Club pilots want to race and film indoors and in small gardens, near people and furniture, with the picture from the craft in their goggles. They need a small ducted first-person-view quadcopter for 2 inch propellers, supplied ready to fly except for the battery. We sell through hobby dealers, who also sell spares, so common boards, cameras and motors must fit, and a pilot must be able to change a propeller at the field.

We plan 3,000 a year. Making one should cost no more than 85 euros, for a shop price near 180. It flies in dry air from 0 to 40 °C. The pilot sets the camera's tilt by hand. The radio link is 2.4 GHz and the video link 5.8 GHz.

These parts must fit:
- Cameras 19 mm wide, with an M2 thread in each side.
- Circuit boards with M2 holes on 20 x 20 mm, and on 16 x 16 mm as a later option.
- Motors with four M2 threads on a 9 mm circle.
- Batteries with an XT30 plug, held by a 15 mm strap.
- A micro USB plug with a 10.6 x 8.5 mm body, usable on the assembled craft.

| Need | Target or limit |
|---|---|
| Motor diagonal | 98 mm |
| Carrying case, leads and aerials folded | 160 x 140 x 35 mm inside |
| Mass without battery | 90 g at most |
| Battery | two cells, 7.4 V, up to 45 g |
| Electrical power in hover | 30 W |
| Blade tips | enclosed all round |
| Camera tilt | level to at least 35° up |
| Propeller change | no tools |
| Fall from 1 m onto grass, any way up | nothing broken |
| Cost to make | 85 euros |

---

**What the flight and the fall ask**

I budget 72 g for the craft. With a 45 g battery it weighs 117 g, or 1.15 N, so each rotor carries 0.29 N in hover.

A fall from 1 m ends at 4.4 m/s. If grass and bending stop it within 10 mm, the shock is 4.4² / (2 x 0.01) = 970 m/s², about 100 g. The battery then pushes with 44 N and the whole craft with 115 N.

Positions below are from the point midway between the motor rows, with the nose towards -y.

**Four ducts around a camera**

| Choice | Taken | Rejected, and why |
|---|---|---|
| Ducts | four equal ones on a flat plate | One moulded tray of 143 x 121 mm covers nearly five times the 60 x 60 mm of one duct, so its tool is far larger, and one crack scraps it all |
| Motor plan | 83 mm apart in front, 70 behind | With 70 in front, the duct lips leave about 13 mm at the camera's pivot, and the camera is 19 wide. With 83 behind too, the diagonal grows to 103 |
| Rear support | one post | Two 4 mm posts would fill 8 mm of the 10.4 mm gap between the rear lips, and stand too close together to steady the plate better than one |

The rows are 61.2 mm apart, which gives the 98 mm diagonal and leaves 1.9 mm between front and rear lips. Over the ducts the craft is 142.6 x 120.8 mm.

**Height set by the tilting camera**

As it tilts, the camera's lower back edge swings 11.0 mm below the pivot and its upper front edge 9.5 above, 20.5 in all. Posts of 22 mm leave about 0.7 mm above and below. At 40° the lens rim rises 1 mm past the top plate's underside, so that plate has a notch in its nose. Over the screw heads the craft is 28.2 mm high.

Two soft clips on the front posts hold the camera, and one M2 screw a side is both pivot and clamp. The camera weighs 5.4 g and balances within about 1 mm of the pivot, so the shock turns it with some 5 N mm. Clamping each lug with 10 N at 1.5 mm radius and a friction of 0.4 holds 12 N mm.

**Rotors: torque needed and torque available**

- Thrust: at 42,000 rpm and a thrust coefficient of 0.13, one 50.7 mm propeller gives 0.13 x 1.2 x 700² x 0.0507⁴ = 0.5 N. Four give 2.0 N against 1.15 N.
- Hover: this takes about 32,000 rpm. The ideal air power is 2.2 W a rotor. At 40% propeller efficiency that is 5.5 W, or 1.6 mN m. Losses in motor and controller bring four rotors to about 30 W. Camera, transmitter and receiver add 0.5 + 1.2 + 0.15 = 1.9 W, which makes about 32 W.
- Full speed: 0.50 N takes about 13 W, or 2.9 mN m.
- Motor: a bought 1104 outrunner gives 3.5 mN m continuously and 7.5 at its 6 A peak. It drives the propeller directly. Its two 1.5 x 4 x 2 ball bearings and clipped shaft carry the half newton of thrust.

The propeller pushes onto the 1.5 mm shaft, where three crush ribs grip it. I estimate that this holds 12 mN m at the loosest fit and 70 °C, against the 7.5 peak. That is still to be tested. A chamfer under the hub gives a fingernail its hold.

**Ducts that guard only where the blades are**

The tips clear the bore by about 1.6 mm and turn inside a closed ring 7.3 mm high. The propeller's top is 4 mm below the lip. Below the ring only the duct's hub, three spokes and their skirts remain, which saves mass and lets the USB plug pass under the front left ring with 0.75 mm to spare. Each duct is clamped between motor and arm, so it needs no screws of its own.

**Plates: glass-epoxy or carbon**

Carbon laminate is stiffer and would save about 2 g. Glass-epoxy is cut by the board house that already makes our circuit boards, needs no insulation under the motor wires and does not shade the aerials. The cost aim decides for it.

- Arm: the base is 2 mm thick, and a front arm is 7.5 mm wide where its root fillets end, 25 mm from the motor axis. A newton at the motor gives 25 / (7.5 x 2² / 6) = 5.0 MPa. At 400 MPa the arm breaks near 80 N.
- Top plate: it is 1.6 mm thick and weakest where the tail begins, 7.8 mm wide. With the battery's weight at y = 5, a newton gives 15.6 / (7.8 x 1.6² / 6) = 4.7 MPa, so it breaks near 85 N, against 44 N from the battery, or 70 N if the craft lands upside down on it.

**Pieces and how they are made**

| Piece | Material | Process | What that asks of the shape |
|---|---|---|---|
| Base and top plate | FR4 | drilled and routed | flat, with rounded inner corners |
| Duct | PC | injection moulded, 12,000 a year | 1 mm wall, 3° draft in the bore, no undercuts |
| Camera clip, lead holder | TPU | injection moulded | parted at mid-height |
| Post | aluminium 6061-T6 | turned, knurled, anodised | one bar diameter |
| High standoff | aluminium 6061-T6 | turned, anodised | finished in one set-up |
| Speed and flight controller | FR4 | etched, placed, reflowed | flat boards, with holes on 20 x 20 mm |
| Receiver pad | foam | die-cut | plain outline |

Motors, propellers, camera, transmitter, receiver, plugs, plain spacers and screws are bought. The screws carry a nylon patch, because liquid thread lock crazes polycarbonate.

**One stack of boards, and its wires**

Four M2 x 20 screws carry speed controller, flight controller and video transmitter. The flight controller, with its gyro, sits in silicone grommets. Stemmed standoffs pass through these, so tightening the nuts cannot crush them.

Each motor's three wires drop through the slot of its duct's inner spoke and lie along the arm. The battery leads rise through two tight eyes in a soft holder on the rear post, so that the holder, not the solder, takes a light tug on the plug. The top plate shuts the video cable in a groove of the same holder. The camera's lead has a turn of slack for the tilt.

At the peak the motors draw 4 x 6 = 24 A. The XT30 plug carries 15 A continuously and 30 A for a minute, so the peak is for bursts.

**Building and repairing it**

1. Tape and tie the receiver to the tail.
2. Screw each motor down through arm and duct.
3. Build up the stack, soldering the motor wires to the speed controller.
4. Add posts, lead holder, plug and aerial.
5. Screw the clips to the camera and push them down the front posts.
6. Close the top plate, test, then press on the propellers.

The camera comes out once three top screws are undone and its lead is unplugged. A new duct costs more work: the motor's wires run through its slot, so three joints must be unsoldered.

**Check against the brief**

| Target | Verdict |
|---|---|
| Diagonal 98 mm | met, 98.0 |
| Case 160 x 140 x 35 | met, 142.6 x 120.8 x 28.2; the battery plug, folded down onto a duct's lip, makes the height about 31 |
| Mass 90 g | 72 g estimated; to be weighed |
| Lifts a 45 g battery | 2.0 N against 1.15 N calculated; to be tested |
| Hover at 30 W | missed by calculation, about 32 W; a more efficient propeller or a lighter craft must bring the rotors down to 28 W, to be proved by test |
| Tips enclosed | met all round; open above and below |
| Tilt 35° | met, 0 to 40° |
| Propeller without tools | to be tested: there are no screws to undo, but the grip and the pull by hand are unproven |
| Fall from 1 m, any way up | missed: flat, each arm takes 29 N against a front arm's 80, but landing on one motor can put 115 N on one arm |
| Listed parts fit | met; 20 and 16 mm hole patterns are both in the base, the arms have M2 holes on 9 mm, the clips stand 19 mm apart, the strap slots are 15.7 mm long, the battery plug is an XT30 and the USB plug has 0.75 mm to spare |
| 85 euros | not costed, which must be done before release; routed glass-epoxy, one duct tool, one clip tool for both sides and bought motors serve it |
| Dry air, 0 to 40 °C | not shown; air at 40 °C lowers the thrust to about 1.9 N, and the heat of motors and boards must be measured there, and the drops repeated at 0 °C |
| Radio 2.4 GHz, video 5.8 GHz | met by the bought receiver and transmitter |

With a base 2.5 mm thick, a landing on one front motor would still put 115 x 25 / (7.5 x 2.5² / 6) = 370 MPa on its arm, too near the plate's 400 to rely on, and the base would be 25% heavier on every flight. That is 2.5 g, or about 1 W more in hover, where the 30 W are already exceeded. Nor would it surely carry a landing on one rear motor. A rear arm is 7.9 mm wide where its root fillet ends, 28 mm from the motor axis, so 115 N would put 115 x 28 / (7.9 x 2.5² / 6) = 390 MPa on it, and the plate's 400 MPa hold only along the weave.

The brief wants nothing broken, so the 2 mm base drawn here can't be released: it must be made strong enough for a landing on any one motor, front or rear, and proved by drops from 1 m any way up, onto the duct lips too. Still to be worked out are the plate's strength at 50° to its weave and, from that, a thickness and a rear arm width with which the hover can still be brought within 30 W. The model doesn't have this stronger base yet.

Other weak spots:
- The rear arms run at about 50° to the plate's length, where a weave laid lengthwise is weaker.
- Only 0.6 mm of plate stands between neighbouring holes of the two board patterns; the drops must show that it doesn't crack.
- The soft lugs will creep, so the camera screws need retightening. How soon their hold sinks to the 5 N mm of a fall is to be tested.
- There is no fuse. A jammed propeller draws up to 25 A through switches rated for 35 A. The speed controller is therefore set to shut a motor off when its idle phase shows no turning for 50 ms, and to keep it off until the pilot arms the craft again. In that time 7.4 x 25 x 0.05 = 9 J warm the 0.7 g winding by 35 °C at most.
- That shut-off misses a jammed propeller that slips on its shaft. At 1.27 mN m an ampere, 25 A give 32 mN m, and the loosest hub holds 12. The motor then turns on at 12 / 1.27 = 9 A, above its 6 A peak, and soon overheats. The controller must also shut off a motor that turns too slowly for its voltage; that limit is still to be found by test.

design.py (build123d, millimetres) builds the pieces and their assembly, and ends with product, the parts list, where each made piece names the folder of its shop programs. Its other words: bodies: what moves as one, the first standing still; joins: how the copies of a body hold; joints: a tree, each at 0 in the pose drawn; holds_by: the pair that keeps a setting, or hand, or load; flexible: thin and springy; cables: drawn only; order: each copy with the way it comes from, and how far; show: about six seconds of the product at work; in_place: wound, tied or threaded where it sits; yearly: how many are made in a year; spec: the ratings, loads, sizes and flows of such a product; drives: what moves each axis; tools: tool points with their payload; balances: it walks, flies, swims or balances. Part 1 of 2:

FILE: design.py
"""BuzzBee 98: a ducted FPV quadcopter for 2 inch propellers. The nose points to -y; the craft's own left is +x."""

import functools
import math

from build123d import *


# ---------------------------------------------------------------- sizes
# Screws: button heads of the ISO 7380 form, M2 x 0.4
M2, M2_PITCH, M2_CORE, M2_CLEAR = 2.0, 0.4, 1.6, 2.2
HEAD_D, HEAD_H, HEAD_KEY = 3.8, 1.3, 1.3
FRAME_SCREW, CAMERA_SCREW, STACK_SCREW = 6, 4, 20

# Frame
BASE_T, TOP_T = 2.0, 1.6
POST_D, POST_H, POST_THREAD, POST_DRILL, POST_CHAMFER = 4.0, 22.0, 5.5, 7.0, 0.3
BASE_Z = HEAD_H
DECK_Z = BASE_Z + BASE_T
TOP_Z = DECK_Z + POST_H
FRONT_POST_X, FRONT_POST_Y, REAR_POST_Y = 10.5, -48.0, 34.5
POSTS = [(FRONT_POST_X, FRONT_POST_Y), (-FRONT_POST_X, FRONT_POST_Y), (0, REAR_POST_Y)]
FRONT_X, REAR_X, MOTOR_Y = 41.5, 35.0, 30.6
FRONT_SPOKE, REAR_SPOKE = 165, 218  # heading of the left ducts' inner spokes
# name, x, y, heading of the inner spoke, spin (1: anticlockwise from above), heading of the propeller's screw holes
ROTORS = [
    ("front left", FRONT_X, -MOTOR_Y, FRONT_SPOKE, -1, 40),
    ("front right", -FRONT_X, -MOTOR_Y, 180 - FRONT_SPOKE, 1, 245),
    ("rear right", -REAR_X, MOTOR_Y, 180 - REAR_SPOKE, -1, 96),
    ("rear left", REAR_X, MOTOR_Y, REAR_SPOKE, 1, 309),
]
MOUNT_PCD, MOUNT_TURN, MOUNT_CENTRE_D = 9.0, 45, 4.2  # 11xx motor face: four M2 on a 9 mm circle
PAD_D, PAD_LOBE_D, PAD_BLEND = 11.0, 5.2, 1.2
STACK_Y, STACK_PITCH, SMALL_STACK_PITCH = -3.0, 20.0, 16.0  # 20 x 20 and 16 x 16 board patterns
# Outlines are left halves, nose to tail: x, y, corner radius
BASE_OUTLINE = [
    (0, -40.7, 4), (5.5, -42.5, 1.5), (8.6, -51, 1.2), (12, -51, 1.2), (14.7, -45.7, 1.2), (11.8, -40, 6),
    (11.8, -28.5, 4), (40.9, -33.3, 0), (42.1, -27.7, 0), (14.2, -21, 4), (14.2, -12.5, 4), (12.2, -7.5, 6),
    (12.2, 1.5, 6), (14.2, 8.2, 6), (36.9, 28.5, 0), (33.2, 32.9, 0), (4.5, 11, 4.5), (2.8, 36.4, 1.2), (0, 37.6, 2.5),
]
NOSE_WINDOW = [(0, -36.8, 3), (5.8, -38.3, 0.9), (3.7, -33.6, 0.8), (5.2, -30.5, 4), (3.3, -25.6, 3.5)]
TAIL_WINDOW_Y, TAIL_WINDOW = 10.8, (10.0, 4.0)
TOP_OUTLINE = [
    (0, -40.5, 4), (5.4, -42.4, 1.5), (8.6, -50.9, 1.2), (12, -50.9, 1.2), (14.6, -45.5, 1.2), (10.1, -38.8, 3),
    (10.1, -22, 1), (13.1, -18.5, 1.5), (10.6, 7.6, 1.5), (3.9, 10.2, 1), (2.7, 36.4, 1.2), (0, 37.5, 2.5),
]
HEX_WINDOW = [(0, -7.2, 0.8), (3.5, -5, 0.8), (2.9, 2, 0.8), (0, 3.5, 0.8)]
CHEVRON_WINDOW = [(0, -18.5, 0.8), (4.6, -15.6, 0.8), (3.7, -7.7, 0.6), (0, -10.4, 0.5)]
STRAP_SLOT = [(8.9, -13.4, 0.9), (11.3, -13.4, 0.9), (9.9, 2.3, 0.7), (8.3, 2.3, 0.7)]
VENT_X, VENT_Y, VENT_PITCH, VENT_COUNT, VENT_LENGTH, VENT_W, VENT_SLANT = 5.2, -25.5, 4.0, 3, 4.9, 1.4, 37

# Duct: heights from the underside of its hub
DUCT_WALL, DUCT_DRAFT, SPOKE_DRAFT = 1.0, 3, 1  # the thinnest wall that fills
DUCT_HUB_D, DUCT_HUB_T = 14.4, 2.0
DUCT_FOOT_R, DUCT_LIP_R, DUCT_LIP_LAND = 26.5, 29.8, 0.7
DUCT_FOOT_Z, DUCT_SKIRT_Z, DUCT_RING_Z, DUCT_FLARE_Z, DUCT_H = 7.3, 10.7, 14.4, 18.9, 21.7
SKIRT_W, SKIRT_SLANT, SKIRT_R = 21.6, 1.4, 1.6
SPOKES, SPOKE_W, SPOKE_RIB, SPOKE_ROOT_R = 3, 8.4, 1.1, 2.0
SPOKE_SLOT_FROM, SPOKE_SLOT_TO, SPOKE_SLOT_W, SPOKE_SLOT_R = 7.6, 22.4, 5.2, 2.4
LIP_PADS, LIP_PAD_D, LIP_PAD_R, LIP_PAD_Z = 6, 1.5, 28.4, 21.3  # flats in the bell mouth, on which the ejector pins push
HUB_MARKS, HUB_MARK_D, HUB_MARK_R, HUB_MARK_DEPTH = 4, 3.0, 5.0, 0.1

# Motor, a 1104 outrunner that is bought complete: heights from its underside
MOTOR_Z = DECK_Z + DUCT_HUB_T
MOTOR_D, MOTOR_H, FLANGE_T, EDGE, LEAD_IN = 14.0, 10.0, 2.0, 0.2, 0.12
TUBE_D, TUBE_H, TUBE_BORE, STATOR_STOP_D = 5.0, 7.2, 3.4, 6.0
FLANGE_VENT_D, FLANGE_VENT_R, WIRE_SLOT_W = 2.5, 4.9, 3.2
BEARING_BORE, BEARING_D, BEARING_W, INNER_RING_D = 1.5, 4.0, 2.0, 2.3  # 681X ZZ
BALLS, BALL_D, BALL_R = 6, 0.8, 1.35
GLUE = 0.04  # play of a bonded seat, on the diameter
STATOR_D, STATOR_H, STATOR_Z, YOKE_D, TEETH, TOOTH_W, SHOE_T, SLOT_GAP = 11.0, 4.0, 3.2, 6.4, 9, 0.9, 0.5, 0.8
COIL_FROM, COIL_TO, COIL_T = 3.3, 4.8, 0.6
AIR_GAP, MAGNETS, MAGNET_ARC, MAGNET_H = 0.2, 12, 25, 4.2
CROWN_H, CROWN_ARC = 1.2, 4.6  # the bell's teeth, which space the magnets
RING_BORE, RING_Z, RING_H, RING_EDGE = 13.0, 2.3, 5.6, 0.1
BELL_Z = RING_Z + RING_H
SPIGOT_H, BELL_BORE, BELL_WEB, BELL_RIM_H, BELL_TOP_D = 0.6, 11.8, 1.6, 1.3, 11.6
BELL_VENTS, BELL_VENT_D, BELL_VENT_R = 6, 1.8, 4.6
SHAFT_D, SHAFT_END, SHAFT_CHAMFER, END_PLAY = 1.5, 1.6, 0.15, 0.1
WASHER_T, ECLIP_T, ECLIP_D, GROOVE_D, GROOVE_W = 0.5, 0.3, 3.0, 1.2, 0.35  # DIN 6799 1.2
GROOVE_Z = -END_PLAY - WASHER_T - ECLIP_T
SLEEVE_R, SLEEVE_Z, SLEEVE_L, SLEEVE_DIP = 9.6, 0.75, 3.4, 12

# Propeller, 2 inch, bought: heights from the underside of its hub
PROP_HUB_D, PROP_HUB_H, PROP_SCREW_PITCH, PROP_SCREW_HOLE, BLADE_TURN = 9.6, 5.7, 5.0, 2.1, 45
# The push-on bore grips a 1.5 shaft by crush ribs, which take up the scatter of the sizes and spare the hub
PROP_BORE, PROP_RIBS, PROP_RIB_W, PROP_GRIP, PROP_GRIP_L, PROP_LEAD_IN = 1.7, 3, 0.1, 0.05, 5.0, 0.3
PROP_NAIL_GAP = 0.6  # a chamfer under the hub, to lift it off by
PROP_MARK_D, PROP_MARK_R, PROP_MARK_DEPTH, PROP_DRAFT = 1.4, 3.7, 0.15, 0.7
BLADES, BLADE_LAND, BLADE_CAMBER = 3, 0.15, 0.04  # the land is the height of the leading and trailing edges
AEROFOIL = [(0, 0), (0.04, 0.42), (0.14, 0.83), (0.3, 1), (0.5, 0.88), (0.75, 0.5), (1, 0)]  # share of the chord, share of the thickness over the lands
# Sections of a clockwise blade: x along it, y and z of the leading edge, y and z of the trailing edge, thickness
BLADE_ROWS = [
    (2.5, -2.6, 4.9, 3.3, 0.8, 1.6), (5.2, -3.5, 5.0, 4.3, 0.7, 1.4), (8, -4.4, 5.1, 4.8, 0.7, 1.2),
    (11, -5.0, 5.1, 5.2, 0.9, 1.0), (14, -4.8, 5.1, 5.4, 1.3, 0.9), (17, -3.6, 4.9, 5.9, 1.8, 0.8),
    (20, -1.5, 4.6, 6.6, 2.3, 0.65), (22.3, 0.9, 4.2, 7.2, 2.7, 0.55), (24.1, 3.9, 3.7, 7.8, 3.0, 0.4),
]

# Camera, 19 mm micro size: depths along its line of sight, from the pivot
PIVOT_Y, PIVOT_Z, TILT, TILT_RANGE = -39.8, 15.0, 30, (0, 40)
CAMERA_W, CAMERA_CORNER, CAMERA_BACK, CAMERA_SHOULDER, CAMERA_FRONT, CAMERA_NOSE_W = 19.0, 2.5, -4.5, 1.0, 4.0, 13.0
CAMERA_WALL, CAMERA_BOSS, CAMERA_THREAD, SENSOR_BOARD_T = 1.0, 4.0, 3.5, 1.0
LENS_THREAD, LENS_D, LENS_BACK, LENS_HEAD, LENS_FRONT, GLASS_D, GLASS_SEAT = 8.0, 10.0, -1.5, 7.6, 12.0, 7.2, 1.2  # M8 x 0.5
LENS_RIM, LENS_STEP = 0.7, 0.3
LOCK_D, LOCK_T, LOCK_TEETH = 10.8, 1.6, 36
SENSOR_SCREW, SENSOR_SCREW_PITCH, SENSOR_SCREW_L, LENS_PITCH = 1.4, 0.3, 3.0, 0.5
SENSOR_SCREWS = [(side * (CAMERA_W - CAMERA_BOSS) / 2, 0) for side in (1, -1)]
CAMERA_SOCKET, CAMERA_SOCKET_AT = (7.0, 3.2, 4.4), (5.6, 7.4)
CLIP_D, CLIP_H, CLIP_GRIP, LUG_T, LUG_END, LUG_BLEND = 7.2, 5.0, 0.3, 1.8, 2.6, 1.5

# Board stack: plain standoffs drop on the screws, and the nuts draw all of them tight
BOARD_W, BOARD_CORNER, BOARD_T, ESC_T = 27.0, 3.0, 1.0, 1.2
LOW_STANDOFF, HIGH_STANDOFF, TOP_STANDOFF, STANDOFF_D, STANDOFF_BORE = 2.5, 2.5, 5.0, 4.0, 2.1
STANDOFF_EDGE, STEM_EDGE = 0.15, 0.1
NUT_AF, NUT_H, NUT_CROWN = 4.0, 2.5, 0.8
GROMMET_D, GROMMET_NECK, GROMMET_BORE, GROMMET_FLANGE, GROMMET_SQUEEZE = 4.6, 3.6, 2.8, 1.0, 0.1
STEM_L = BOARD_T + 2 * (GROMMET_FLANGE - GROMMET_SQUEEZE)  # the high standoff's stem goes through the grommet and sets its squeeze
ESC_Z = DECK_Z + LOW_STANDOFF
ESC_TOP = ESC_Z + ESC_T
GROMMET_Z = ESC_TOP + HIGH_STANDOFF - GROMMET_SQUEEZE
FC_Z = GROMMET_Z + GROMMET_FLANGE  # low enough for a USB plug to pass under the front duct's ring
FC_TOP = FC_Z + BOARD_T
STEM_TOP = ESC_TOP + HIGH_STANDOFF + STEM_L
VTX_Z = STEM_TOP + TOP_STANDOFF
# Speed controller: the lands for the motor wires stand out at its sides and ends, and a tab carries harness and battery
ESC_EARS, ESC_ENDS, ESC_TAB_W, ESC_FRONT, ESC_REAR, ESC_BLEND = (31.0, 17.6), (16.4, 31.0), 12.6, -18.8, 24.8, 0.8
PHASE_REACH, PHASE_PITCH, PHASE_END_X, PHASE_HOLE = 14.0, 3.9, 6.5, 1.0
BATTERY_PADS, BATTERY_HOLE = [(3.9, 22.6), (3.9, 18.8)], 1.8  # plus, minus
CAP_AT, CAP_D, CAP_L, CAP_PITCH, CAP_LEAD_D, CAP_HOLE = (-2.6, 21.2), 6.3, 11.0, 2.5, 0.5, 0.7
# JST SH sockets: x, y of the mouth on its board, heading of the mouth, ways
SH_PITCH, SH_H, SH_DEPTH, SH_PROUD, SH_INSERT, SH_PLUG_H, SH_GRIP, SH_SET_BACK = 1.0, 2.9, 4.25, 1.6, 3.0, 1.9, 0.02, 0.6
SH_MOUTH = BOARD_W / 2 - SH_SET_BACK
ESC_SOCKET, HARNESS_SOCKET = (0, ESC_FRONT + SH_SET_BACK, -90, 6), (-3.4, -SH_MOUTH, -90, 6)
CAMERA_LEAD_SOCKET, RECEIVER_SOCKET, VTX_SOCKET = (4.95, -SH_MOUTH, -90, 3), (3.5, SH_MOUTH, 90, 3), (-3.5, SH_MOUTH, 90, 3)
# USB Micro-B: the shell, and the standard's opening of 6.9 x 1.85
USB_X, USB_Y, USB_SHELL, USB_OPENING, USB_DEPTH, USB_TONGUE = 14.2, -2.3, (5.0, 7.5, 2.6), (6.9, 1.85), 3.5, (2.7, 5.0, 0.6)
VTX_W, VTX_EAR_D, VTX_T, VTX_COAX = 21.0, 4.8, 0.8, (-3.0, 8.6)  # it is bolted through its ears, in line with the stack
# The receiver lies across the tail on foam tape, and a cable tie holds it and the root of its aerial
RECEIVER_Y, RECEIVER, RECEIVER_T, RECEIVER_PAD, PAD_CORNER = 27.2, (15.0, 10.0), 0.8, (6.0, 9.0, 1.0), 1.0
RADIO_CHIP_X, RADIO_CHIP, AERIAL_X = -3.5, (5.0, 5.0, 0.9), 3.4
RECEIVER_Z = DECK_Z + RECEIVER_PAD[2]
RECEIVER_TOP = RECEIVER_Z + RECEIVER_T
TIE_Y, TIE_W, TIE_T, TIE_HEAD, TAIL_W = 29.0, 1.8, 0.8, (3.2, 3.2, 2.4), 6.8

# Leads, plug and antennas
PHASE_WIRE, BATTERY_WIRE, SIGNAL_WIRE, COAX = 0.9, 2.2, 0.7, 1.1
COIL_Y, COIL_Z, COIL_R, COIL_PITCH = -22.8, 18.0, 2.6, 3.6  # the turn of slack in the camera's lead
# Lead holder, under the top plate's tail: its eyes grip the battery leads, and the plate shuts the coax in its groove
HOLDER_H, HOLDER_WALL, HOLDER_W, HOLDER_Y, HOLDER_SLOT = 6.0, 1.1, 4.6, 14.2, (15.4, 2.0)
EYES, EYE_D = [(5.0, 19.3), (5.0, 16.2)], 2.0  # plus, minus
COAX_X, COAX_GROOVE = -2.9, (1.0, 5.2, 1.3)
HOLDER_Z = TOP_Z - HOLDER_H
XT30, XT30_PINS, XT30_KEY, XT30_AT, XT30_LEAN = (10.2, 5.2, 11.0), 5.0, 1.4, (13.0, 31.3, 42.3), (-16, 29, 21)
PLUG_SLEEVE_D, PLUG_SLEEVE_L, PLUG_SLEEVE_REACH = 3.0, 6.3, 7.0
ANTENNA_AT, ANTENNA_LEAN, ANTENNA_L, ANTENNA_FEED = (-5.8, 35.0, 31.3), (-54, -5, 0), 27.5, 13.0
ANTENNA_PROFILE = [(1.5, 0), (1.5, 3.4), (2.3, 3.8), (2.3, 11), (1.35, 13.5), (1.35, ANTENNA_L)]

ON_FLOOR = (Align.CENTER, Align.CENTER, Align.MIN)


# ---------------------------------------------------------------- sketches
def rounded(corners):
    """A polygon of (x, y, radius) corners."""
    with BuildSketch() as sketch:
        Polygon(*[(x, y) for x, y, _ in corners], align=None)
        for x, y, radius in corners:
            if radius:
                fillet(sketch.vertices().sort_by_distance((x, y, 0))[0], radius)
    return sketch.sketch


def symmetric(half):
    """The whole outline from its left half."""
    return rounded(half + [(-x, y, r) for x, y, r in reversed(half) if x])


def sharp_corners(sketch):
    """The vertices at which two edges meet at an angle."""
    found = []
    for vertex in sketch.vertices():
        at = Vector(vertex)
        ways = [edge % t for edge in sketch.edges() for t in (0, 1) if (edge @ t - at).length < 1e-5]
        if abs(ways[0].dot(ways[1])) < 0.999:
            found.append(vertex)
    return found


def half_section(points):
    """An (r, z) polygon, to be revolved about z."""
    with BuildSketch(Plane.XZ) as sketch:
        Polygon(*points, align=None)
    return sketch.sketch


def mount_holes():
    return PolarLocations(MOUNT_PCD / 2, 4, MOUNT_TURN)


def flange_vents():
    return PolarLocations(FLANGE_VENT_R, 3, 90, 270)


def bell_vents():
    return PolarLocations(BELL_VENT_R, BELL_VENTS, 180 / BELL_VENTS)


def prop_screws():
    return PolarLocations(PROP_SCREW_PITCH / 2, 2)


def stack_holes(pitch=STACK_PITCH):
    return GridLocations(pitch, pitch, 2, 2)


def arm_ends(z=0.0):
    """The four motor axes, each with x along its inner spoke."""
    return [Location((x, y, z), (0, 0, spoke)) for _, x, y, spoke, _, _ in ROTORS]


# ---------------------------------------------------------------- frame
def make_base_plate():
    with BuildPart() as plate:
        with BuildSketch() as outline:
            add(symmetric(BASE_OUTLINE))
            with Locations(*arm_ends()):
                Circle(PAD_D / 2)
                with mount_holes():
                    Circle(PAD_LOBE_D / 2)
            fillet(sharp_corners(outline.sketch_local), PAD_BLEND)
        extrude(amount=BASE_T)
        with BuildSketch():
            add(symmetric(NOSE_WINDOW))
            with Locations((0, TAIL_WINDOW_Y)):
                SlotOverall(*TAIL_WINDOW)
            with Locations(*arm_ends()):
                Circle(MOUNT_CENTRE_D / 2)
                with mount_holes():
                    Circle(M2_CLEAR / 2)
            with Locations(*POSTS):
                Circle(M2_CLEAR / 2)
            for pitch in (STACK_PITCH, SMALL_STACK_PITCH):
                with Locations((0, STACK_Y)), stack_holes(pitch):
                    Circle(M2_CLEAR / 2)
        extrude(amount=BASE_T, mode=Mode.SUBTRACT)
    return plate.part


def make_top_plate():
    with BuildPart() as plate:
        extrude(symmetric(TOP_OUTLINE), TOP_T, dir=(0, 0, 1))
        with BuildSketch():
            add(rounded(STRAP_SLOT))
            with Locations(*[(VENT_X, VENT_Y - k * VENT_PITCH) for k in range(VENT_COUNT)]):
                SlotOverall(VENT_LENGTH, VENT_W, rotation=-VENT_SLANT)
            mirror(about=Plane.YZ)
            add(symmetric(HEX_WINDOW))
            add(symmetric(CHEVRON_WINDOW))
            with Locations(*POSTS):
                Circle(M2_CLEAR / 2)
        extrude(amount=TOP_T, dir=(0, 0, 1), mode=Mode.SUBTRACT)
    return plate.part


def make_post():
    # Knurled from end to end, and tapped M2 at both ends
    point = M2_CORE / 2 / math.tan(math.radians(59))
    with BuildPart() as post:
        Cylinder(POST_D / 2, POST_H, align=ON_FLOOR)
        chamfer(post.edges().filter_by(GeomType.CIRCLE), POST_CHAMFER)
        hole = [(0, 0), (M2 / 2, 0), (M2 / 2, POST_THREAD), (M2_CORE / 2, POST_THREAD), (M2_CORE / 2, POST_DRILL), (0, POST_DRILL + point)]
        revolve(half_section(hole), Axis.Z, mode=Mode.SUBTRACT)
        revolve(half_section([(r, POST_H - z) for r, z in hole]), Axis.Z, mode=Mode.SUBTRACT)
    return post.part


def duct_bore(z):
    """Radius of the duct's drafted bore at height z."""
    return DUCT_FOOT_R + (z - DUCT_FOOT_Z) * math.tan(math.radians(DUCT_DRAFT))


def duct_section():
    """Hub, dished web, wall and bell-mouthed lip in one turn, before the air is cut out between the spokes."""
    hub, foot, floor = DUCT_HUB_D / 2, (DUCT_FOOT_R + DUCT_WALL, DUCT_FOOT_Z), DUCT_FOOT_Z + DUCT_WALL * 0.75
    flare_inner, flare_outer = (duct_bore(DUCT_FLARE_Z), DUCT_FLARE_Z), (duct_bore(DUCT_FLARE_Z) + DUCT_WALL, DUCT_FLARE_Z)
    lip_under, lip_top, crest = (DUCT_LIP_R, DUCT_H - DUCT_LIP_LAND), (DUCT_LIP_R, DUCT_H), (DUCT_LIP_R - DUCT_LIP_LAND, DUCT_H)
    lean = Vector(flare_outer) - Vector(foot)
    with BuildSketch(Plane.XZ) as section:
        with BuildLine():
            Polyline(flare_inner, (duct_bore(floor), floor), (hub - 0.3, DUCT_WALL), (hub - 0.3, DUCT_HUB_T), (0, DUCT_HUB_T), (0, 0), (hub, 0), foot, flare_outer)
            TangentArc(flare_outer, lip_under, tangent=lean)
            Polyline(lip_under, lip_top, crest)
            TangentArc(flare_inner, crest, tangent=lean)
        make_face()
    return section.sketch


def duct_rib_line():
    """Top of the spokes' ribs, from the hub to the middle of the wall."""
    return [(DUCT_HUB_D / 2 - 0.3, DUCT_HUB_T), (duct_bore(DUCT_SKIRT_Z) + DUCT_WALL / 2, DUCT_SKIRT_Z - 0.1)]


def duct_troughs():
    """Plan of the three troughs between the ribs."""
    with BuildSketch() as troughs:
        with PolarLocations(DUCT_LIP_R / 2 + 2, SPOKES):
            Rectangle(DUCT_LIP_R, SPOKE_W - 2 * SPOKE_RIB)
    return troughs.sketch


def duct_openings():
    """Plan of the spokes' slots and the hub's holes."""
    with BuildSketch() as openings:
        with PolarLocations((SPOKE_SLOT_FROM + SPOKE_SLOT_TO) / 2, SPOKES):
            RectangleRounded(SPOKE_SLOT_TO - SPOKE_SLOT_FROM, SPOKE_SLOT_W, SPOKE_SLOT_R)
        Circle(MOUNT_CENTRE_D / 2)
        with mount_holes():
            Circle(M2_CLEAR / 2)
    return openings.sketch


def duct_envelope():
    """What stays of the turned shape: a drafted star of spokes, a skirt over each spoke, and the closed ring."""
    skirt = [(SKIRT_W / 2, DUCT_SKIRT_Z, SKIRT_R), (SKIRT_W / 2 + SKIRT_SLANT, DUCT_RING_Z, SKIRT_R),
             (SKIRT_W / 2 + 4, DUCT_RING_Z, 0), (SKIRT_W / 2 + 4, DUCT_RING_Z + 1, 0)]
    with BuildPart() as envelope:
        with BuildSketch(Plane.XY.offset(-0.5)) as star:
            Circle(DUCT_HUB_D / 2 - 0.1)
            with PolarLocations(DUCT_LIP_R / 2, SPOKES):
                Rectangle(DUCT_LIP_R, SPOKE_W)
            fillet([v for v in sharp_corners(star.sketch_local) if Vector(v).length < DUCT_HUB_D], SPOKE_ROOT_R)
        extrude(amount=DUCT_SKIRT_Z + 1, taper=-SPOKE_DRAFT)
        for k in range(SPOKES):
            spoke = Vector(1, 0, 0).rotate(Axis.Z, k * 360 / SPOKES)
            across = Plane(spoke * DUCT_LIP_R / 1.5, x_dir=spoke.rotate(Axis.Z, 90), z_dir=spoke)
            extrude(across * symmetric(skirt), DUCT_LIP_R / 2.5, dir=spoke)
        with Locations((0, 0, DUCT_RING_Z)):
            Cylinder(DUCT_LIP_R + 6, DUCT_H, align=ON_FLOOR)
    return envelope.part


def duct_lip_pads():
    """The ejectors' flats, down to the middle of the flared wall."""
    middle = [(0, DUCT_FLARE_Z), (duct_bore(DUCT_FLARE_Z), DUCT_FLARE_Z), (DUCT_LIP_R - DUCT_LIP_LAND / 2, DUCT_H - DUCT_LIP_LAND / 2), (0, DUCT_H)]
    with BuildPart() as pads:
        with Locations((0, 0, DUCT_FLARE_Z)), PolarLocations(LIP_PAD_R, LIP_PADS):
            Cylinder(LIP_PAD_D / 2, LIP_PAD_Z - DUCT_FLARE_Z, align=ON_FLOOR)
        revolve(half_section(middle), Axis.Z, mode=Mode.INTERSECT)
    return pads.part


def duct_hub_marks():
    """Where the ejectors stand into the hub, between the screw holes."""
    with BuildPart() as marks:
        with Locations((0, 0, DUCT_HUB_T - HUB_MARK_DEPTH)), PolarLocations(HUB_MARK_R, HUB_MARKS):
            Cylinder(HUB_MARK_D / 2, HUB_MARK_DEPTH, align=ON_FLOOR)
    return marks.part


@functools.cache
def make_duct():
    envelope, (root, tip), pads, marks = duct_envelope(), duct_rib_line(), duct_lip_pads(), duct_hub_marks()
    with BuildPart() as ribs:
        revolve(half_section([root, tip, (tip[0] - 0.1, DUCT_FOOT_Z + 0.3), (root[0], DUCT_WALL / 2)]), Axis.Z)
        extrude(duct_troughs(), DUCT_H, mode=Mode.SUBTRACT)
    with BuildPart() as duct:
        revolve(duct_section(), Axis.Z)
        add(ribs.part)
        add(envelope, mode=Mode.INTERSECT)
        extrude(duct_openings(), DUCT_RING_Z, mode=Mode.SUBTRACT)
        add(pads)
        add(marks, mode=Mode.SUBTRACT)
    return duct.part


def make_camera_clip():
    # The ring is on the post's axis, and the lug's inner face lies on the camera; turned over, it serves the other side
    reach, inner = PIVOT_Y - FRONT_POST_Y, CAMERA_W / 2 - FRONT_POST_X
    with BuildPart() as clip:
        with BuildSketch(Plane.XY.offset(-CLIP_H / 2)) as plan:
            Circle(CLIP_D / 2)
            with Locations((inner, 0)):
                Rectangle(LUG_T, reach + LUG_END, align=(Align.MIN, Align.MIN))
            roots = [v for v in sharp_corners(plan.sketch_local) if v.Y < CLIP_D / 2]
            fillet(max(roots, key=lambda v: v.X), LUG_BLEND)
            Circle((POST_D - CLIP_GRIP) / 2, mode=Mode.SUBTRACT)
        extrude(amount=CLIP_H)
        chamfer(clip.edges().filter_by(Axis.X).group_by(Axis.Y)[-1], 1.0)
        with BuildSketch(Plane.YZ):
            with Locations((reach, 0)):
                Circle(M2_CLEAR / 2)
        extrude(amount=CLIP_D, both=True, mode=Mode.SUBTRACT)
    return clip.part


def make_lead_holder():
    # The ring is on the rear post's axis; the ear lies in the lower half, and the coax's saddle in the upper
    end, half, eyes = HOLDER_Y - REAR_POST_Y, HOLDER_H / 2, [(x, y - REAR_POST_Y) for x, y in EYES]
    (eye_x, rear_eye), (_, front_eye), boss = *eyes, EYE_D / 2 + HOLDER_WALL
    groove_w, groove_l, groove_h = COAX_GROOVE
    with BuildPart() as holder:
        with BuildSketch() as plan:
            Circle(CLIP_D / 2)
            Rectangle(HOLDER_W, -end, align=(Align.CENTER, Align.MAX))
            fillet([v for v in sharp_corners(plan.sketch_local) if v.Y > -CLIP_D], HOLDER_WALL / 2)
        extrude(amount=HOLDER_H)
        extrude(rounded([(0, end, 0), (eye_x + boss, end, front_eye - end), (eye_x + boss, rear_eye + boss, boss), (0, rear_eye + boss, 0)]), half, dir=(0, 0, 1))
        with BuildSketch(Plane.XY.offset(half)):
            with Locations((0, end)):
                Rectangle(groove_w / 2 + HOLDER_WALL - COAX_X, groove_l, align=(Align.MAX, Align.MIN))
        extrude(amount=half)
        with Locations((COAX_X, end, HOLDER_H)):
            Box(groove_w, groove_l, groove_h, align=(Align.CENTER, Align.MIN, Align.MAX), mode=Mode.SUBTRACT)
        with BuildSketch():
            Circle((POST_D - CLIP_GRIP) / 2)
            with Locations((0, end + (HOLDER_W - HOLDER_SLOT[1] + HOLDER_SLOT[0]) / 2)):
                SlotOverall(*HOLDER_SLOT, rotation=90)
            with Locations(*eyes):
                Circle(EYE_D / 2)
        extrude(amount=HOLDER_H, mode=Mode.SUBTRACT)
    return holder.part


# ---------------------------------------------------------------- propellers
def blade_point(row, along, side, spin, swell):
    """A point of a blade section: along runs from the leading edge (0) to the trailing edge (1); side is 1 above and -1 below."""
    x, lead_y, lead_z, trail_y, trail_z, thick = row
    arch = 4 * along * (1 - along)
    z = lead_z + (trail_z - lead_z) * along + BLADE_CAMBER * (trail_y - lead_y) * arch
    return Vector(x, -spin * (lead_y + (trail_y - lead_y) * along), z + side * (BLADE_LAND + (thick - BLADE_LAND) * swell) / 2)


def blade_section(row, spin):
    steps = [along ** 0.7 for along, _ in AEROFOIL]
    upper, lower = ([blade_point(row, along, side, spin, swell) for along, swell in AEROFOIL] for side in (1, -1))
    return Face(Wire([Edge.make_spline(upper, parameters=steps), Edge.make_line(upper[-1], lower[-1]),
                      Edge.make_spline(lower[::-1], parameters=steps), Edge.make_line(lower[0], upper[0])]))


def propeller(spin):
    # The two holes take M2 screws on motors that have no shaft for it to grip; here they stay empty
    bore, crest, rim = PROP_BORE / 2, (SHAFT_D - PROP_GRIP) / 2, PROP_HUB_D / 2
    end = rim - PROP_HUB_H / 2 * math.tan(math.radians(PROP_DRAFT))
    with BuildPart() as blade:
        loft([blade_section(row, spin) for row in BLADE_ROWS])
    with BuildPart() as rib:
        root = bore + PROP_RIB_W
        extrude(half_section([(root, PROP_LEAD_IN), (root, PROP_HUB_H), (crest, PROP_HUB_H), (crest, PROP_HUB_H - PROP_GRIP_L)]), PROP_RIB_W / 2, both=True)
    with BuildPart() as prop:
        revolve(half_section([
            (bore + PROP_LEAD_IN, 0), (end - PROP_NAIL_GAP, 0), (end, PROP_NAIL_GAP), (rim, PROP_HUB_H / 2), (end, PROP_HUB_H),
            (bore, PROP_HUB_H), (bore, PROP_LEAD_IN)]), Axis.Z)
        with PolarLocations(0, PROP_RIBS, 90):
            add(rib.part)
        with PolarLocations(0, BLADES, spin * BLADE_TURN):
            add(blade.part)
        with BuildSketch(Plane.XY.offset(PROP_HUB_H)):
            with PolarLocations(PROP_MARK_R, BLADES, -spin * 90):
                Circle(PROP_MARK_D / 2)
        extrude(amount=-PROP_MARK_DEPTH, mode=Mode.SUBTRACT)
        with Locations((0, 0, PROP_HUB_H)), prop_screws():
            Hole(PROP_SCREW_HOLE / 2)
    return prop.part


def make_propeller_cw():
    return propeller(-1)


def make_propeller_ccw():
    return propeller(1)


# ---------------------------------------------------------------- motor
def make_motor_base():
    seat, tube = (BEARING_D + GLUE / 2) / 2, (TUBE_D - GLUE) / 2
    with BuildPart() as base:
        revolve(half_section([
            (seat + LEAD_IN, 0), (MOTOR_D / 2 - EDGE, 0), (MOTOR_D / 2, EDGE), (MOTOR_D / 2, FLANGE_T - EDGE), (MOTOR_D / 2 - EDGE, FLANGE_T),
            (STATOR_STOP_D / 2, FLANGE_T), (STATOR_STOP_D / 2, STATOR_Z), (tube, STATOR_Z), (tube, TUBE_H - LEAD_IN), (tube - LEAD_IN, TUBE_H),
            (seat + LEAD_IN, TUBE_H), (seat, TUBE_H - LEAD_IN), (seat, TUBE_H - BEARING_W), (TUBE_BORE / 2, TUBE_H - BEARING_W),
            (TUBE_BORE / 2, BEARING_W), (seat, BEARING_W), (seat, LEAD_IN)]), Axis.Z)
        with BuildSketch():
            with mount_holes():
                Circle(M2 / 2)
            with flange_vents():
                Circle(FLANGE_VENT_D / 2)
            SlotCenterPoint((MOTOR_D / 2, 0), (FLANGE_VENT_R, 0), WIRE_SLOT_W)
        extrude(amount=FLANGE_T, mode=Mode.SUBTRACT)
    return base.part


def make_bell():
    # Its hub bears on the upper bearing, and the teeth of its crown stand between the magnets
    spigot, web, crown = (RING_BORE - GLUE) / 2, MOTOR_H - BELL_WEB, BELL_Z - SPIGOT_H
    with BuildPart() as tooth:
        revolve(half_section([(BELL_BORE / 2, crown - CROWN_H), (spigot, crown - CROWN_H), (spigot, crown), (BELL_BORE / 2, crown)]), Axis.Z, CROWN_ARC)
    with BuildPart() as bell:
        revolve(half_section([
            (SHAFT_D / 2, TUBE_H), (INNER_RING_D / 2, TUBE_H), (TUBE_BORE / 2, web), (BELL_BORE / 2, web), (BELL_BORE / 2, crown), (spigot, crown),
            (spigot, BELL_Z), (MOTOR_D / 2, BELL_Z), (MOTOR_D / 2, BELL_Z + BELL_RIM_H), (BELL_TOP_D / 2, MOTOR_H), (SHAFT_D / 2, MOTOR_H)]), Axis.Z)
        with PolarLocations(0, MAGNETS, (MAGNET_ARC + 360 / MAGNETS - CROWN_ARC) / 2):
            add(tooth.part)
        with BuildSketch(Plane.XY.offset(MOTOR_H)):
            with prop_screws():
                Circle(M2 / 2)
            with bell_vents():
                Circle(BELL_VENT_D / 2)
        extrude(amount=TUBE_H - MOTOR_H, mode=Mode.SUBTRACT)
    return bell.part


def make_flux_ring():
    with BuildPart() as ring:
        with BuildSketch():
            Circle(MOTOR_D / 2)
            Circle(RING_BORE / 2, mode=Mode.SUBTRACT)
        extrude(amount=RING_H)
        chamfer(ring.edges().group_by(Axis.Z)[-1], RING_EDGE)
    return ring.part


def make_shaft():
    with BuildPart() as shaft:
        with Locations((0, 0, -SHAFT_END)):
            Cylinder(SHAFT_D / 2, SHAFT_END + MOTOR_H + PROP_HUB_H, align=ON_FLOOR)
        chamfer(shaft.edges().filter_by(GeomType.CIRCLE), SHAFT_CHAMFER)
        with BuildSketch(Plane.XY.offset(GROOVE_Z)):
            Circle(SHAFT_D)
            Circle(GROOVE_D / 2, mode=Mode.SUBTRACT)
        extrude(amount=GROOVE_W, mode=Mode.SUBTRACT)
    return shaft.part


def make_stator_core():
    with BuildPart() as core:
        with BuildSketch():
            Circle(STATOR_D / 2)
            Circle(STATOR_D / 2 - SHOE_T, mode=Mode.SUBTRACT)
            with PolarLocations(STATOR_D / 2, TEETH, 180 / TEETH):
                Rectangle(4 * SHOE_T, SLOT_GAP, mode=Mode.SUBTRACT)
            with PolarLocations(STATOR_D / 4, TEETH):
                Rectangle(STATOR_D / 2 - SHOE_T, TOOTH_W)
            Circle(YOKE_D / 2)
            Circle(TUBE_D / 2, mode=Mode.SUBTRACT)
        extrude(amount=STATOR_H)
    return core.part


def make_winding():
    # Nine coils, and the links that join them in three phases
    with BuildPart() as coil:
        with BuildSketch(Plane.YZ.offset(COIL_FROM)):
            with Locations((0, STATOR_H / 2)):
                RectangleRounded(TOOTH_W + 2 * COIL_T, STATOR_H + 2 * COIL_T, COIL_T)
                Rectangle(TOOTH_W, STATOR_H, mode=Mode.SUBTRACT)
        extrude(amount=COIL_TO - COIL_FROM)
    with BuildPart() as winding:
        with BuildSketch(Plane.XY.offset(-COIL_T + 0.1)):
            Circle(COIL_FROM + 0.5)
            Circle(COIL_FROM + 0.1, mode=Mode.SUBTRACT)
        extrude(amount=0.3)
        with PolarLocations(0, TEETH):
            add(coil.part)
    return winding.part


def make_magnet():
    inner, outer = STATOR_D / 2 + AIR_GAP, (RING_BORE - GLUE) / 2
    with BuildPart() as magnet:
        revolve(half_section([(inner, 0), (outer, 0), (outer, MAGNET_H), (inner, MAGNET_H)]), Axis.Z, MAGNET_ARC)
    return magnet.part


def ring(outside, bore, height):
    with BuildPart() as part:
        with BuildSketch():
            Circle(outside / 2)
            Circle(bore / 2, mode=Mode.SUBTRACT)
        extrude(amount=height)
    return part.part


def make_bearing_outer():
    # With its balls, and its shields just below the faces
    r, land, shield = BEARING_D / 2, BEARING_D / 2 - 0.35, INNER_RING_D / 2 + 0.03
    half = [(r, 0), (land, 0), (land, 0.1), (shield, 0.1), (shield, 0.25), (land, 0.25)]
    with BuildPart() as outer:
        revolve(half_section(half + [(x, BEARING_W - z) for x, z in reversed(half)]), Axis.Z)
        with Locations((0, 0, BEARING_W / 2)), PolarLocations(BALL_R, BALLS, 15):
            Sphere(BALL_D / 2, rotation=(0, 90, 0))
    return outer.part


def make_bearing_inner():
    with BuildPart() as inner:
        add(ring(INNER_RING_D, BEARING_BORE, BEARING_W))
        with Locations((0, 0, BEARING_W / 2)):
            Torus(BALL_R, BALL_D / 2 + 0.02, mode=Mode.SUBTRACT)
    return inner.part


def make_thrust_washer():
    return ring(INNER_RING_D + 0.3, SHAFT_D + 0.05, WASHER_T)


def make_e_clip():
    with BuildPart() as clip:
        with BuildSketch():
            Circle(ECLIP_D / 2)
            Circle(GROOVE_D / 2, mode=Mode.SUBTRACT)
            Polygon((0, 0.45), (ECLIP_D / 2, 0.7), (ECLIP_D / 2, -0.7), (0, -0.45), align=None, mode=Mode.SUBTRACT)
        extrude(amount=ECLIP_T)
    return clip.part


def make_lead_sleeve():
    # Heat-shrink round the three phase wires, along x
    with BuildPart() as sleeve:
        with BuildSketch(Plane.YZ):
            SlotOverall(3 * PHASE_WIRE + 0.8, PHASE_WIRE + 0.7)
            SlotOverall(3 * PHASE_WIRE + 0.2, PHASE_WIRE + 0.1, mode=Mode.SUBTRACT)
        extrude(amount=SLEEVE_L / 2, both=True)
    return sleeve.part


# ---------------------------------------------------------------- camera: z is its line of sight, y is up
def make_camera_case():
    inside = CAMERA_W - 2 * CAMERA_WALL
    with BuildPart() as case:
        with BuildSketch(Plane.XY.offset(CAMERA_BACK)):
            RectangleRounded(CAMERA_W, CAMERA_W, CAMERA_CORNER)
        extrude(amount=CAMERA_SHOULDER - CAMERA_BACK)
        with BuildSketch(Plane.XY.offset(CAMERA_SHOULDER)):
            RectangleRounded(CAMERA_W, CAMERA_W, CAMERA_CORNER)
        with BuildSketch(Plane.XY.offset(CAMERA_FRONT)):
            RectangleRounded(CAMERA_NOSE_W, CAMERA_NOSE_W, CAMERA_NOSE_W / 3)
        loft()
        with BuildSketch(Plane.XY.offset(CAMERA_BACK)):
            RectangleRounded(inside, inside, CAMERA_CORNER - CAMERA_WALL)
            with GridLocations(CAMERA_W - CAMERA_BOSS, 0, 2, 1):
                Rectangle(CAMERA_BOSS, CAMERA_BOSS, mode=Mode.SUBTRACT)
        extrude(amount=-CAMERA_BACK, mode=Mode.SUBTRACT)
        with BuildSketch(Plane.YZ.offset(CAMERA_W / 2)):
            Circle(M2 / 2 + 0.9)
        boss = extrude(amount=-CAMERA_BOSS)
        mirror(boss, Plane.YZ)
        with Locations(Plane.YZ.offset(CAMERA_W / 2), Plane.ZY.offset(CAMERA_W / 2)):
            Hole(M2 / 2, CAMERA_THREAD)
        Hole(LENS_THREAD / 2)
        with BuildSketch(Plane.XY.offset(CAMERA_BACK)):
            with Locations(*SENSOR_SCREWS):
                Circle(SENSOR_SCREW / 2)
        extrude(amount=SENSOR_SCREW_L - 0.5, mode=Mode.SUBTRACT)
    return case.part


def make_camera_board():
    # The sensor faces the lens; the socket for supply and video stands on its back
    with BuildPart() as board:
        with BuildSketch(Plane.XY.offset(CAMERA_BACK)):
            RectangleRounded(CAMERA_W, CAMERA_W, CAMERA_CORNER)
            with Locations(*SENSOR_SCREWS):
                Circle(SENSOR_SCREW / 2 + 0.1, mode=Mode.SUBTRACT)
        extrude(amount=-SENSOR_BOARD_T)
        with Locations((0, 0, CAMERA_BACK)):
            Box(8, 8, 1.2, align=ON_FLOOR)
        with Locations((0, 0, CAMERA_BACK - SENSOR_BOARD_T - 0.8)):
            Box(7, 7, 0.8, align=ON_FLOOR)
    return board.part


def make_sensor_screw():
    with BuildPart() as screw:
        revolve(half_section([(0, SENSOR_SCREW_L), (SENSOR_SCREW / 2, SENSOR_SCREW_L), (SENSOR_SCREW / 2, 0), (1.25, 0), (1.25, -0.4), (1.0, -0.7), (0, -0.7)]), Axis.Z)
        with Locations((0, 0, -0.7)), PolarLocations(0, 2, 0, 180):
            Box(1.4, 0.3, 0.8, mode=Mode.SUBTRACT)
    return screw.part


def make_camera_socket():
    with BuildPart() as socket:
        with Locations((*CAMERA_SOCKET_AT, CAMERA_BACK - SENSOR_BOARD_T - CAMERA_SOCKET[2])):
            Box(*CAMERA_SOCKET, align=ON_FLOOR)
        chamfer(socket.faces().sort_by(Axis.Z)[0].edges(), 0.3)
    return socket.part


def make_lens():
    r, seat = LENS_D / 2, LENS_FRONT - GLASS_SEAT
    with BuildPart() as lens:
        revolve(half_section([
            (2.5, LENS_BACK), (LENS_THREAD / 2, LENS_BACK), (LENS_THREAD / 2, LENS_HEAD - 0.8), (r, LENS_HEAD), (r, LENS_FRONT - 0.3),
            (r - 0.3, LENS_FRONT), (r - LENS_RIM, LENS_FRONT), (r - LENS_RIM, LENS_FRONT - LENS_STEP), (GLASS_D / 2, LENS_FRONT - 2 * LENS_STEP),
            (GLASS_D / 2, seat), (2.5, seat)]), Axis.Z)
    return lens.part


def make_lens_glass():
    seat = LENS_FRONT - GLASS_SEAT
    with BuildPart() as glass:
        with BuildSketch(Plane.XZ):
            with BuildLine():
                Polyline((0, LENS_FRONT), (0, seat), (GLASS_D / 2, seat), (GLASS_D / 2, seat + 0.5))
                TangentArc((0, LENS_FRONT), (GLASS_D / 2, seat + 0.5), tangent=(1, 0))
            make_face()
        revolve(axis=Axis.Z)
    return glass.part


def make_lock_ring():
    with BuildPart() as lock:
        with BuildSketch(Plane.XY.offset(CAMERA_FRONT)):
            Circle(LOCK_D / 2)
            with PolarLocations(LOCK_D / 2, LOCK_TEETH):
                Rectangle(0.5, 0.5, rotation=45, mode=Mode.SUBTRACT)
            Circle(LENS_THREAD / 2, mode=Mode.SUBTRACT)
        extrude(amount=LOCK_T)
    return lock.part


# ---------------------------------------------------------------- boards
def phase_pads(side, end):
    """One motor's three pads, from the middle of the board's side round to its end."""
    return [(side * PHASE_REACH, end * PHASE_PITCH / 2), (side * PHASE_REACH, end * PHASE_PITCH * 1.5), (side * PHASE_END_X, end * PHASE_REACH)]


PHASE_PADS = [pad for side in (1, -1) for end in (1, -1) for pad in phase_pads(side, end)]
CAP_PADS = [(CAP_AT[0], CAP_AT[1] + side * CAP_PITCH / 2) for side in (1, -1)]  # plus, minus


def esc_outline():
    with BuildSketch() as outline:
        RectangleRounded(BOARD_W, BOARD_W, BOARD_CORNER)
        Rectangle(*ESC_EARS)
        Rectangle(*ESC_ENDS)
        with Locations((0, ESC_FRONT)):
            Rectangle(ESC_TAB_W, ESC_REAR - ESC_FRONT, align=(Align.CENTER, Align.MIN))
        fillet(sharp_corners(outline.sketch_local), ESC_BLEND)
    return outline.sketch


def make_speed_controller():
    with BuildPart() as board:
        extrude(esc_outline(), ESC_T, dir=(0, 0, 1))
        with stack_holes():
            Hole(M2_CLEAR / 2)
        for pads, hole in ((PHASE_PADS, PHASE_HOLE), (BATTERY_PADS, BATTERY_HOLE), (CAP_PADS, CAP_HOLE)):
            with Locations(*pads):
                Hole(hole / 2)
    return board.part


def make_flight_controller():
    with BuildPart() as board:
        with BuildSketch():
            RectangleRounded(BOARD_W, BOARD_W, BOARD_CORNER)
            with stack_holes():
                Circle(GROMMET_NECK / 2, mode=Mode.SUBTRACT)
        extrude(amount=BOARD_T)
    return board.part

def make_video_transmitter():
    # x, y, width, length and height of its chips, coil and crystal
    parts = [(-1.5, 5.2, 4, 4, 0.9), (0.8, -5.2, 6, 6, 0.9), (-5.5, -2.6, 3.2, 2.5, 0.8), (5.8, 1.5, 3, 3, 1.5), (-6, -7, 3, 3, 0.9),
             (2.4, 6.8, 0.8, 1.6, 0.8), (2.4, 4.4, 0.8, 1.6, 0.8), (-1, 0.6, 1.6, 0.8, 0.8), (1.6, 0.6, 1.6, 0.8, 0.8),
             (9, -3, 1.3, 2, 0.9), (9, 0, 1.3, 2, 0.9), (9, 3, 1.3, 2, 0.9), (-7, 3.5, 2.9, 1.6, 1.1)]
    with BuildPart() as module:
        with BuildSketch() as outline:
            Rectangle(VTX_W, VTX_W)
            with stack_holes():
                Circle(VTX_EAR_D / 2)
            fillet(sharp_corners(outline.sketch_local), 1.0)
            with stack_holes():
                Circle(M2_CLEAR / 2, mode=Mode.SUBTRACT)
        extrude(amount=VTX_T)
        for x, y, *size in parts:
            with Locations((x, y, VTX_T)):
                Box(*size, align=ON_FLOOR)
        with Locations((*VTX_COAX, VTX_T)):
            Cylinder(1.0, 1.5, align=ON_FLOOR)  # U.FL socket
    return module.part


def make_receiver():
    with BuildPart() as module:
        with BuildSketch():
            RectangleRounded(*RECEIVER, 0.8)
        extrude(amount=RECEIVER_T)
        for x, y, *size in ((RADIO_CHIP_X, 1.5, *RADIO_CHIP), (1.0, 2, 3, 3, 0.9), (-1, -3, 2.5, 2, 0.7)):
            with Locations((x, y, RECEIVER_T)):
                Box(*size, align=ON_FLOOR)
    return module.part


def make_receiver_pad():
    width, length, thick = RECEIVER_PAD
    with BuildPart() as pad:
        with BuildSketch():
            RectangleRounded(width, length, PAD_CORNER)
        extrude(amount=thick)
    return pad.part


def make_cable_tie():
    # Drawn tight round the base's tail, the receiver's edges, its aerial and its radio chip; the end is cut off at the head
    edge, chip_top = RECEIVER[0] / 2, RECEIVER_TOP + RADIO_CHIP[2]
    loop = [(TAIL_W / 2, BASE_Z), (edge, RECEIVER_Z), (edge, RECEIVER_TOP), (AERIAL_X + COAX / 2, RECEIVER_TOP + COAX), (AERIAL_X - COAX / 2, RECEIVER_TOP + COAX),
            (0, chip_top), (RADIO_CHIP_X - RADIO_CHIP[0] / 2, chip_top), (-edge, RECEIVER_TOP), (-edge, RECEIVER_Z), (-TAIL_W / 2, BASE_Z)]
    with BuildPart() as tie:
        with BuildSketch(Plane.XZ):
            Polygon(*loop, align=None)
            offset(amount=TIE_T)
            Polygon(*loop, align=None, mode=Mode.SUBTRACT)
        extrude(amount=TIE_W / 2, both=True)
        with Locations((RADIO_CHIP_X, 0, chip_top)):
            Box(*TIE_HEAD, align=ON_FLOOR)
    return tie.part


def make_capacitor():
    # It stands on its bung, which a bead below the can's middle holds; the cross is its vent
    with BuildPart() as capacitor:
        Cylinder(CAP_D / 2, CAP_L, align=ON_FLOOR)
        fillet(capacitor.edges().filter_by(GeomType.CIRCLE), 0.5)
        with Locations((0, 0, 2)):
            Torus(CAP_D / 2 + 0.3, 0.6, mode=Mode.SUBTRACT)
        with Locations((0, 0, CAP_L)), PolarLocations(0, 2, 0, 180):
            Box(CAP_D / 2, 0.3, 0.2, mode=Mode.SUBTRACT)
        with BuildSketch():
            with GridLocations(0, CAP_PITCH, 1, 2):
                Circle(CAP_LEAD_D / 2)
        extrude(amount=-ESC_T - 0.5)
    return capacitor.part


def make_usb_socket():
    # Its mouth is at the origin and faces x
    (length, width, height), (wide, high), corner = USB_SHELL, USB_OPENING, 0.75
    with BuildPart() as socket:
        Box(length, width, height, align=(Align.MAX, Align.CENTER, Align.CENTER))
        fillet(socket.edges().filter_by(Axis.X), 0.4)
        extrude(Plane.YZ * symmetric([(wide / 2 - corner, -high / 2, 0.2), (wide / 2, corner - high / 2, 0.2), (wide / 2, high / 2, 0.3)]),
                USB_DEPTH, dir=(-1, 0, 0), mode=Mode.SUBTRACT)
        with Locations((-USB_DEPTH, 0, 0)):
            Box(*USB_TONGUE, align=(Align.MIN, Align.CENTER, Align.MIN))
        with Locations((-1.8, 0, height / 2)), GridLocations(0, USB_TONGUE[1], 1, 2):
            Box(1.2, 0.7, height - high + 0.1, mode=Mode.SUBTRACT)  # windows for the plug's latches
    return socket.part


def sh_socket(ways):
    """A side-entry JST SH socket, with its mouth at the origin, facing x."""
    with BuildPart() as socket:
        Box(SH_DEPTH, (ways + 2) * SH_PITCH, SH_H, align=(Align.MAX, Align.CENTER, Align.CENTER))
        Box(SH_INSERT, (ways + 1) * SH_PITCH, SH_PLUG_H, align=(Align.MAX, Align.CENTER, Align.CENTER), mode=Mode.SUBTRACT)
    return socket.part


def sh_plug(ways):
    """Its plug, pushed home; the wires leave along x."""
    with BuildPart() as plug:
        with Locations((SH_PROUD, 0, 0)):
            Box(SH_PROUD + SH_INSERT, (ways + 1) * SH_PITCH + SH_GRIP, SH_PLUG_H + SH_GRIP, align=(Align.MAX, Align.CENTER, Align.CENTER))
            Box(0.8, (ways + 2) * SH_PITCH, SH_H - 0.3, align=(Align.MAX, Align.CENTER, Align.CENTER))
    return plug.part


def make_battery_plug():
    # XT30U-M: two slit 2 mm pins, 5 mm apart, in a shroud whose corners are cut off on the minus side
    width, depth, height = XT30
    half = [(width / 2, depth / 2, 0.3), (XT30_KEY - width / 2, depth / 2, 0.3), (-width / 2, depth / 2 - XT30_KEY, 0.3)]
    key = half + [(x, -y, r) for x, y, r in reversed(half)]
    with BuildPart() as plug:
        extrude(rounded(key), height, dir=(0, 0, 1))
        extrude(offset(rounded(key), 0.3), 1.2, dir=(0, 0, 1), taper=12)  # flared foot
        with BuildSketch(Plane.XY.offset(height)):
            add(rounded(key))
            scale(by=(0.88, 0.77, 1))
        extrude(amount=-height * 0.6, mode=Mode.SUBTRACT)
        with Locations((0, 0, 2.4)), GridLocations(0, depth, 1, 2):
            Box(width - 3.4, 0.5, 2.0, mode=Mode.SUBTRACT)  # finger grips
        with Locations((0, 0, height * 0.4)), GridLocations(XT30_PINS, 0, 2, 1):
            Cylinder(1.0, height * 0.5, align=ON_FLOOR)
        with Locations((0, 0, height * 0.6)), GridLocations(XT30_PINS, 0, 2, 1), PolarLocations(0, 2, 45, 180):
            Box(2.2, 0.3, height * 0.4, align=ON_FLOOR, mode=Mode.SUBTRACT)
    return plug.part


def make_plug_sleeve():
    # Heat-shrink over a solder cup and its lead
    with BuildPart() as sleeve:
        add(ring(PLUG_SLEEVE_D, BATTERY_WIRE + 0.1, PLUG_SLEEVE_L))
        chamfer(sleeve.faces().sort_by(Axis.Z)[0].outer_wire().edges(), 0.2)
    return sleeve.part


def make_video_antenna():
    # The sleeved end of a 5.8 GHz dipole
    with BuildPart() as antenna:
        revolve(half_section([(0, ANTENNA_FEED), (COAX / 2, ANTENNA_FEED), (COAX / 2, 0), *ANTENNA_PROFILE, (0, ANTENNA_L)]), Axis.Z)
    return antenna.part


# ---------------------------------------------------------------- fasteners
def button_screw(length):
    with BuildPart() as screw:
        with BuildSketch(Plane.XZ):
            with BuildLine():
                Polyline((1.0, HEAD_H), (0, HEAD_H), (0, -length), (M2 / 2 - 0.2, -length), (M2 / 2, 0.2 - length), (M2 / 2, 0), (HEAD_D / 2, 0), (HEAD_D / 2, 0.25))
                RadiusArc((HEAD_D / 2, 0.25), (1.0, HEAD_H), -1.6)
            make_face()
        revolve(axis=Axis.Z)
        with BuildSketch(Plane.XY.offset(HEAD_H)):
            RegularPolygon(HEAD_KEY / 2, 6, major_radius=False)
        extrude(amount=-0.9, mode=Mode.SUBTRACT)
    return screw.part


def make_high_standoff():
    with BuildPart() as standoff:
        Cylinder(STANDOFF_D / 2, HIGH_STANDOFF, align=ON_FLOOR)
        Cylinder(GROMMET_BORE / 2, HIGH_STANDOFF + STEM_L, align=ON_FLOOR)
        chamfer(standoff.edges().filter_by(GeomType.CIRCLE).group_by(SortBy.RADIUS)[-1], STANDOFF_EDGE)
        chamfer(standoff.edges().sort_by(Axis.Z)[-1], STEM_EDGE)
        Hole(STANDOFF_BORE / 2)
    return standoff.part


def make_lock_nut():
    # The crown holds the nylon ring
    with BuildPart() as nut:
        with BuildSketch():
            RegularPolygon(NUT_AF / 2, 6, major_radius=False)
        extrude(amount=NUT_H - NUT_CROWN)
        Cylinder(NUT_AF / 2 - 0.1, NUT_H, align=ON_FLOOR)
        fillet(nut.edges().sort_by(Axis.Z)[-1], NUT_CROWN / 2)
        Hole(M2 / 2)
    return nut.part


def make_grommet():
    # Drawn at its free height
    r, neck, bore, top = GROMMET_D / 2, GROMMET_NECK / 2, GROMMET_BORE / 2, GROMMET_FLANGE + BOARD_T
    with BuildPart() as grommet:
        revolve(half_section([(bore, 0), (r - 0.3, 0), (r, 0.3), (r, GROMMET_FLANGE), (neck, GROMMET_FLANGE), (neck, top), (r, top),
                              (r, top + GROMMET_FLANGE - 0.3), (r - 0.3, top + GROMMET_FLANGE), (bore, top + GROMMET_FLANGE)]), Axis.Z)
    return grommet.part


# ---------------------------------------------------------------- places
UPSIDE_DOWN = Rot(180, 0, 0)
CAMERA_AT = Location((0, PIVOT_Y, PIVOT_Z), (90 - TILT, 0, 0))
UP, DOWN, AHEAD, ASTERN, SIGHT = (0, 0, 1), (0, 0, -1), (0, -1, 0), (0, 1, 0), Plane(CAMERA_AT).z_dir
PLUG_AT = Location(XT30_AT, XT30_LEAN)
SLEEVE_AT = Location((SLEEVE_R, 0, SLEEVE_Z), (0, SLEEVE_DIP, 0))


def rotors(z=0.0):
    """The four rotors, each with x through the propeller's screw holes."""
    return [Location((x, y, MOTOR_Z + z), (0, 0, heading)) for _, x, y, _, _, heading in ROTORS]


def stack(z):
    return [Pos(0, STACK_Y, z) * hole for hole in stack_holes().local_locations]


def socket_at(socket, z):
    """The mouth of a board's socket, with x the way that its wires leave."""
    x, y, heading, _ = socket
    return Location((x, STACK_Y + y, z), (0, 0, heading))


FC_SOCKET_Z = FC_TOP + SH_H / 2
HARNESS_ENDS = [socket_at(ESC_SOCKET, ESC_TOP + SH_H / 2), socket_at(HARNESS_SOCKET, FC_SOCKET_Z)]
LEAD_ENDS = [socket_at(socket, FC_SOCKET_Z) for socket in (CAMERA_LEAD_SOCKET, RECEIVER_SOCKET, VTX_SOCKET)]

if __name__ == "__main__":
    duct, post, clip = make_duct(), make_post(), make_camera_clip()
    motor_base, bell, flux_ring, shaft = make_motor_base(), make_bell(), make_flux_ring(), make_shaft()
    core, winding, magnet, sleeve = make_stator_core(), make_winding(), make_magnet(), make_lead_sleeve()
    outer, inner, washer, e_clip = make_bearing_outer(), make_bearing_inner(), make_thrust_washer(), make_e_clip()
    prop_cw, prop_ccw, grommet = make_propeller_cw(), make_propeller_ccw(), make_grommet()
    screw, camera_screw, stack_screw = button_screw(FRAME_SCREW), button_screw(CAMERA_SCREW), button_screw(STACK_SCREW)
    sensor_screw, plug_sleeve = make_sensor_screw(), make_plug_sleeve()
    low_standoff, top_standoff = ring(STANDOFF_D, M2_CLEAR, LOW_STANDOFF), ring(STANDOFF_D, M2_CLEAR, TOP_STANDOFF)
    high_standoff, nut = make_high_standoff(), make_lock_nut()
    harness_socket, harness_plug, lead_socket, lead_plug = sh_socket(6), sh_plug(6), sh_socket(3), sh_plug(3)
    bearings = [motor * Pos(0, 0, z) for motor in arm_ends(MOTOR_Z) for z in (0, TUBE_H - BEARING_W)]
    magnets = [rotor * Rot(0, 0, k * 360 / MAGNETS) for rotor in rotors(BELL_Z - SPIGOT_H - MAGNET_H) for k in range(MAGNETS)]
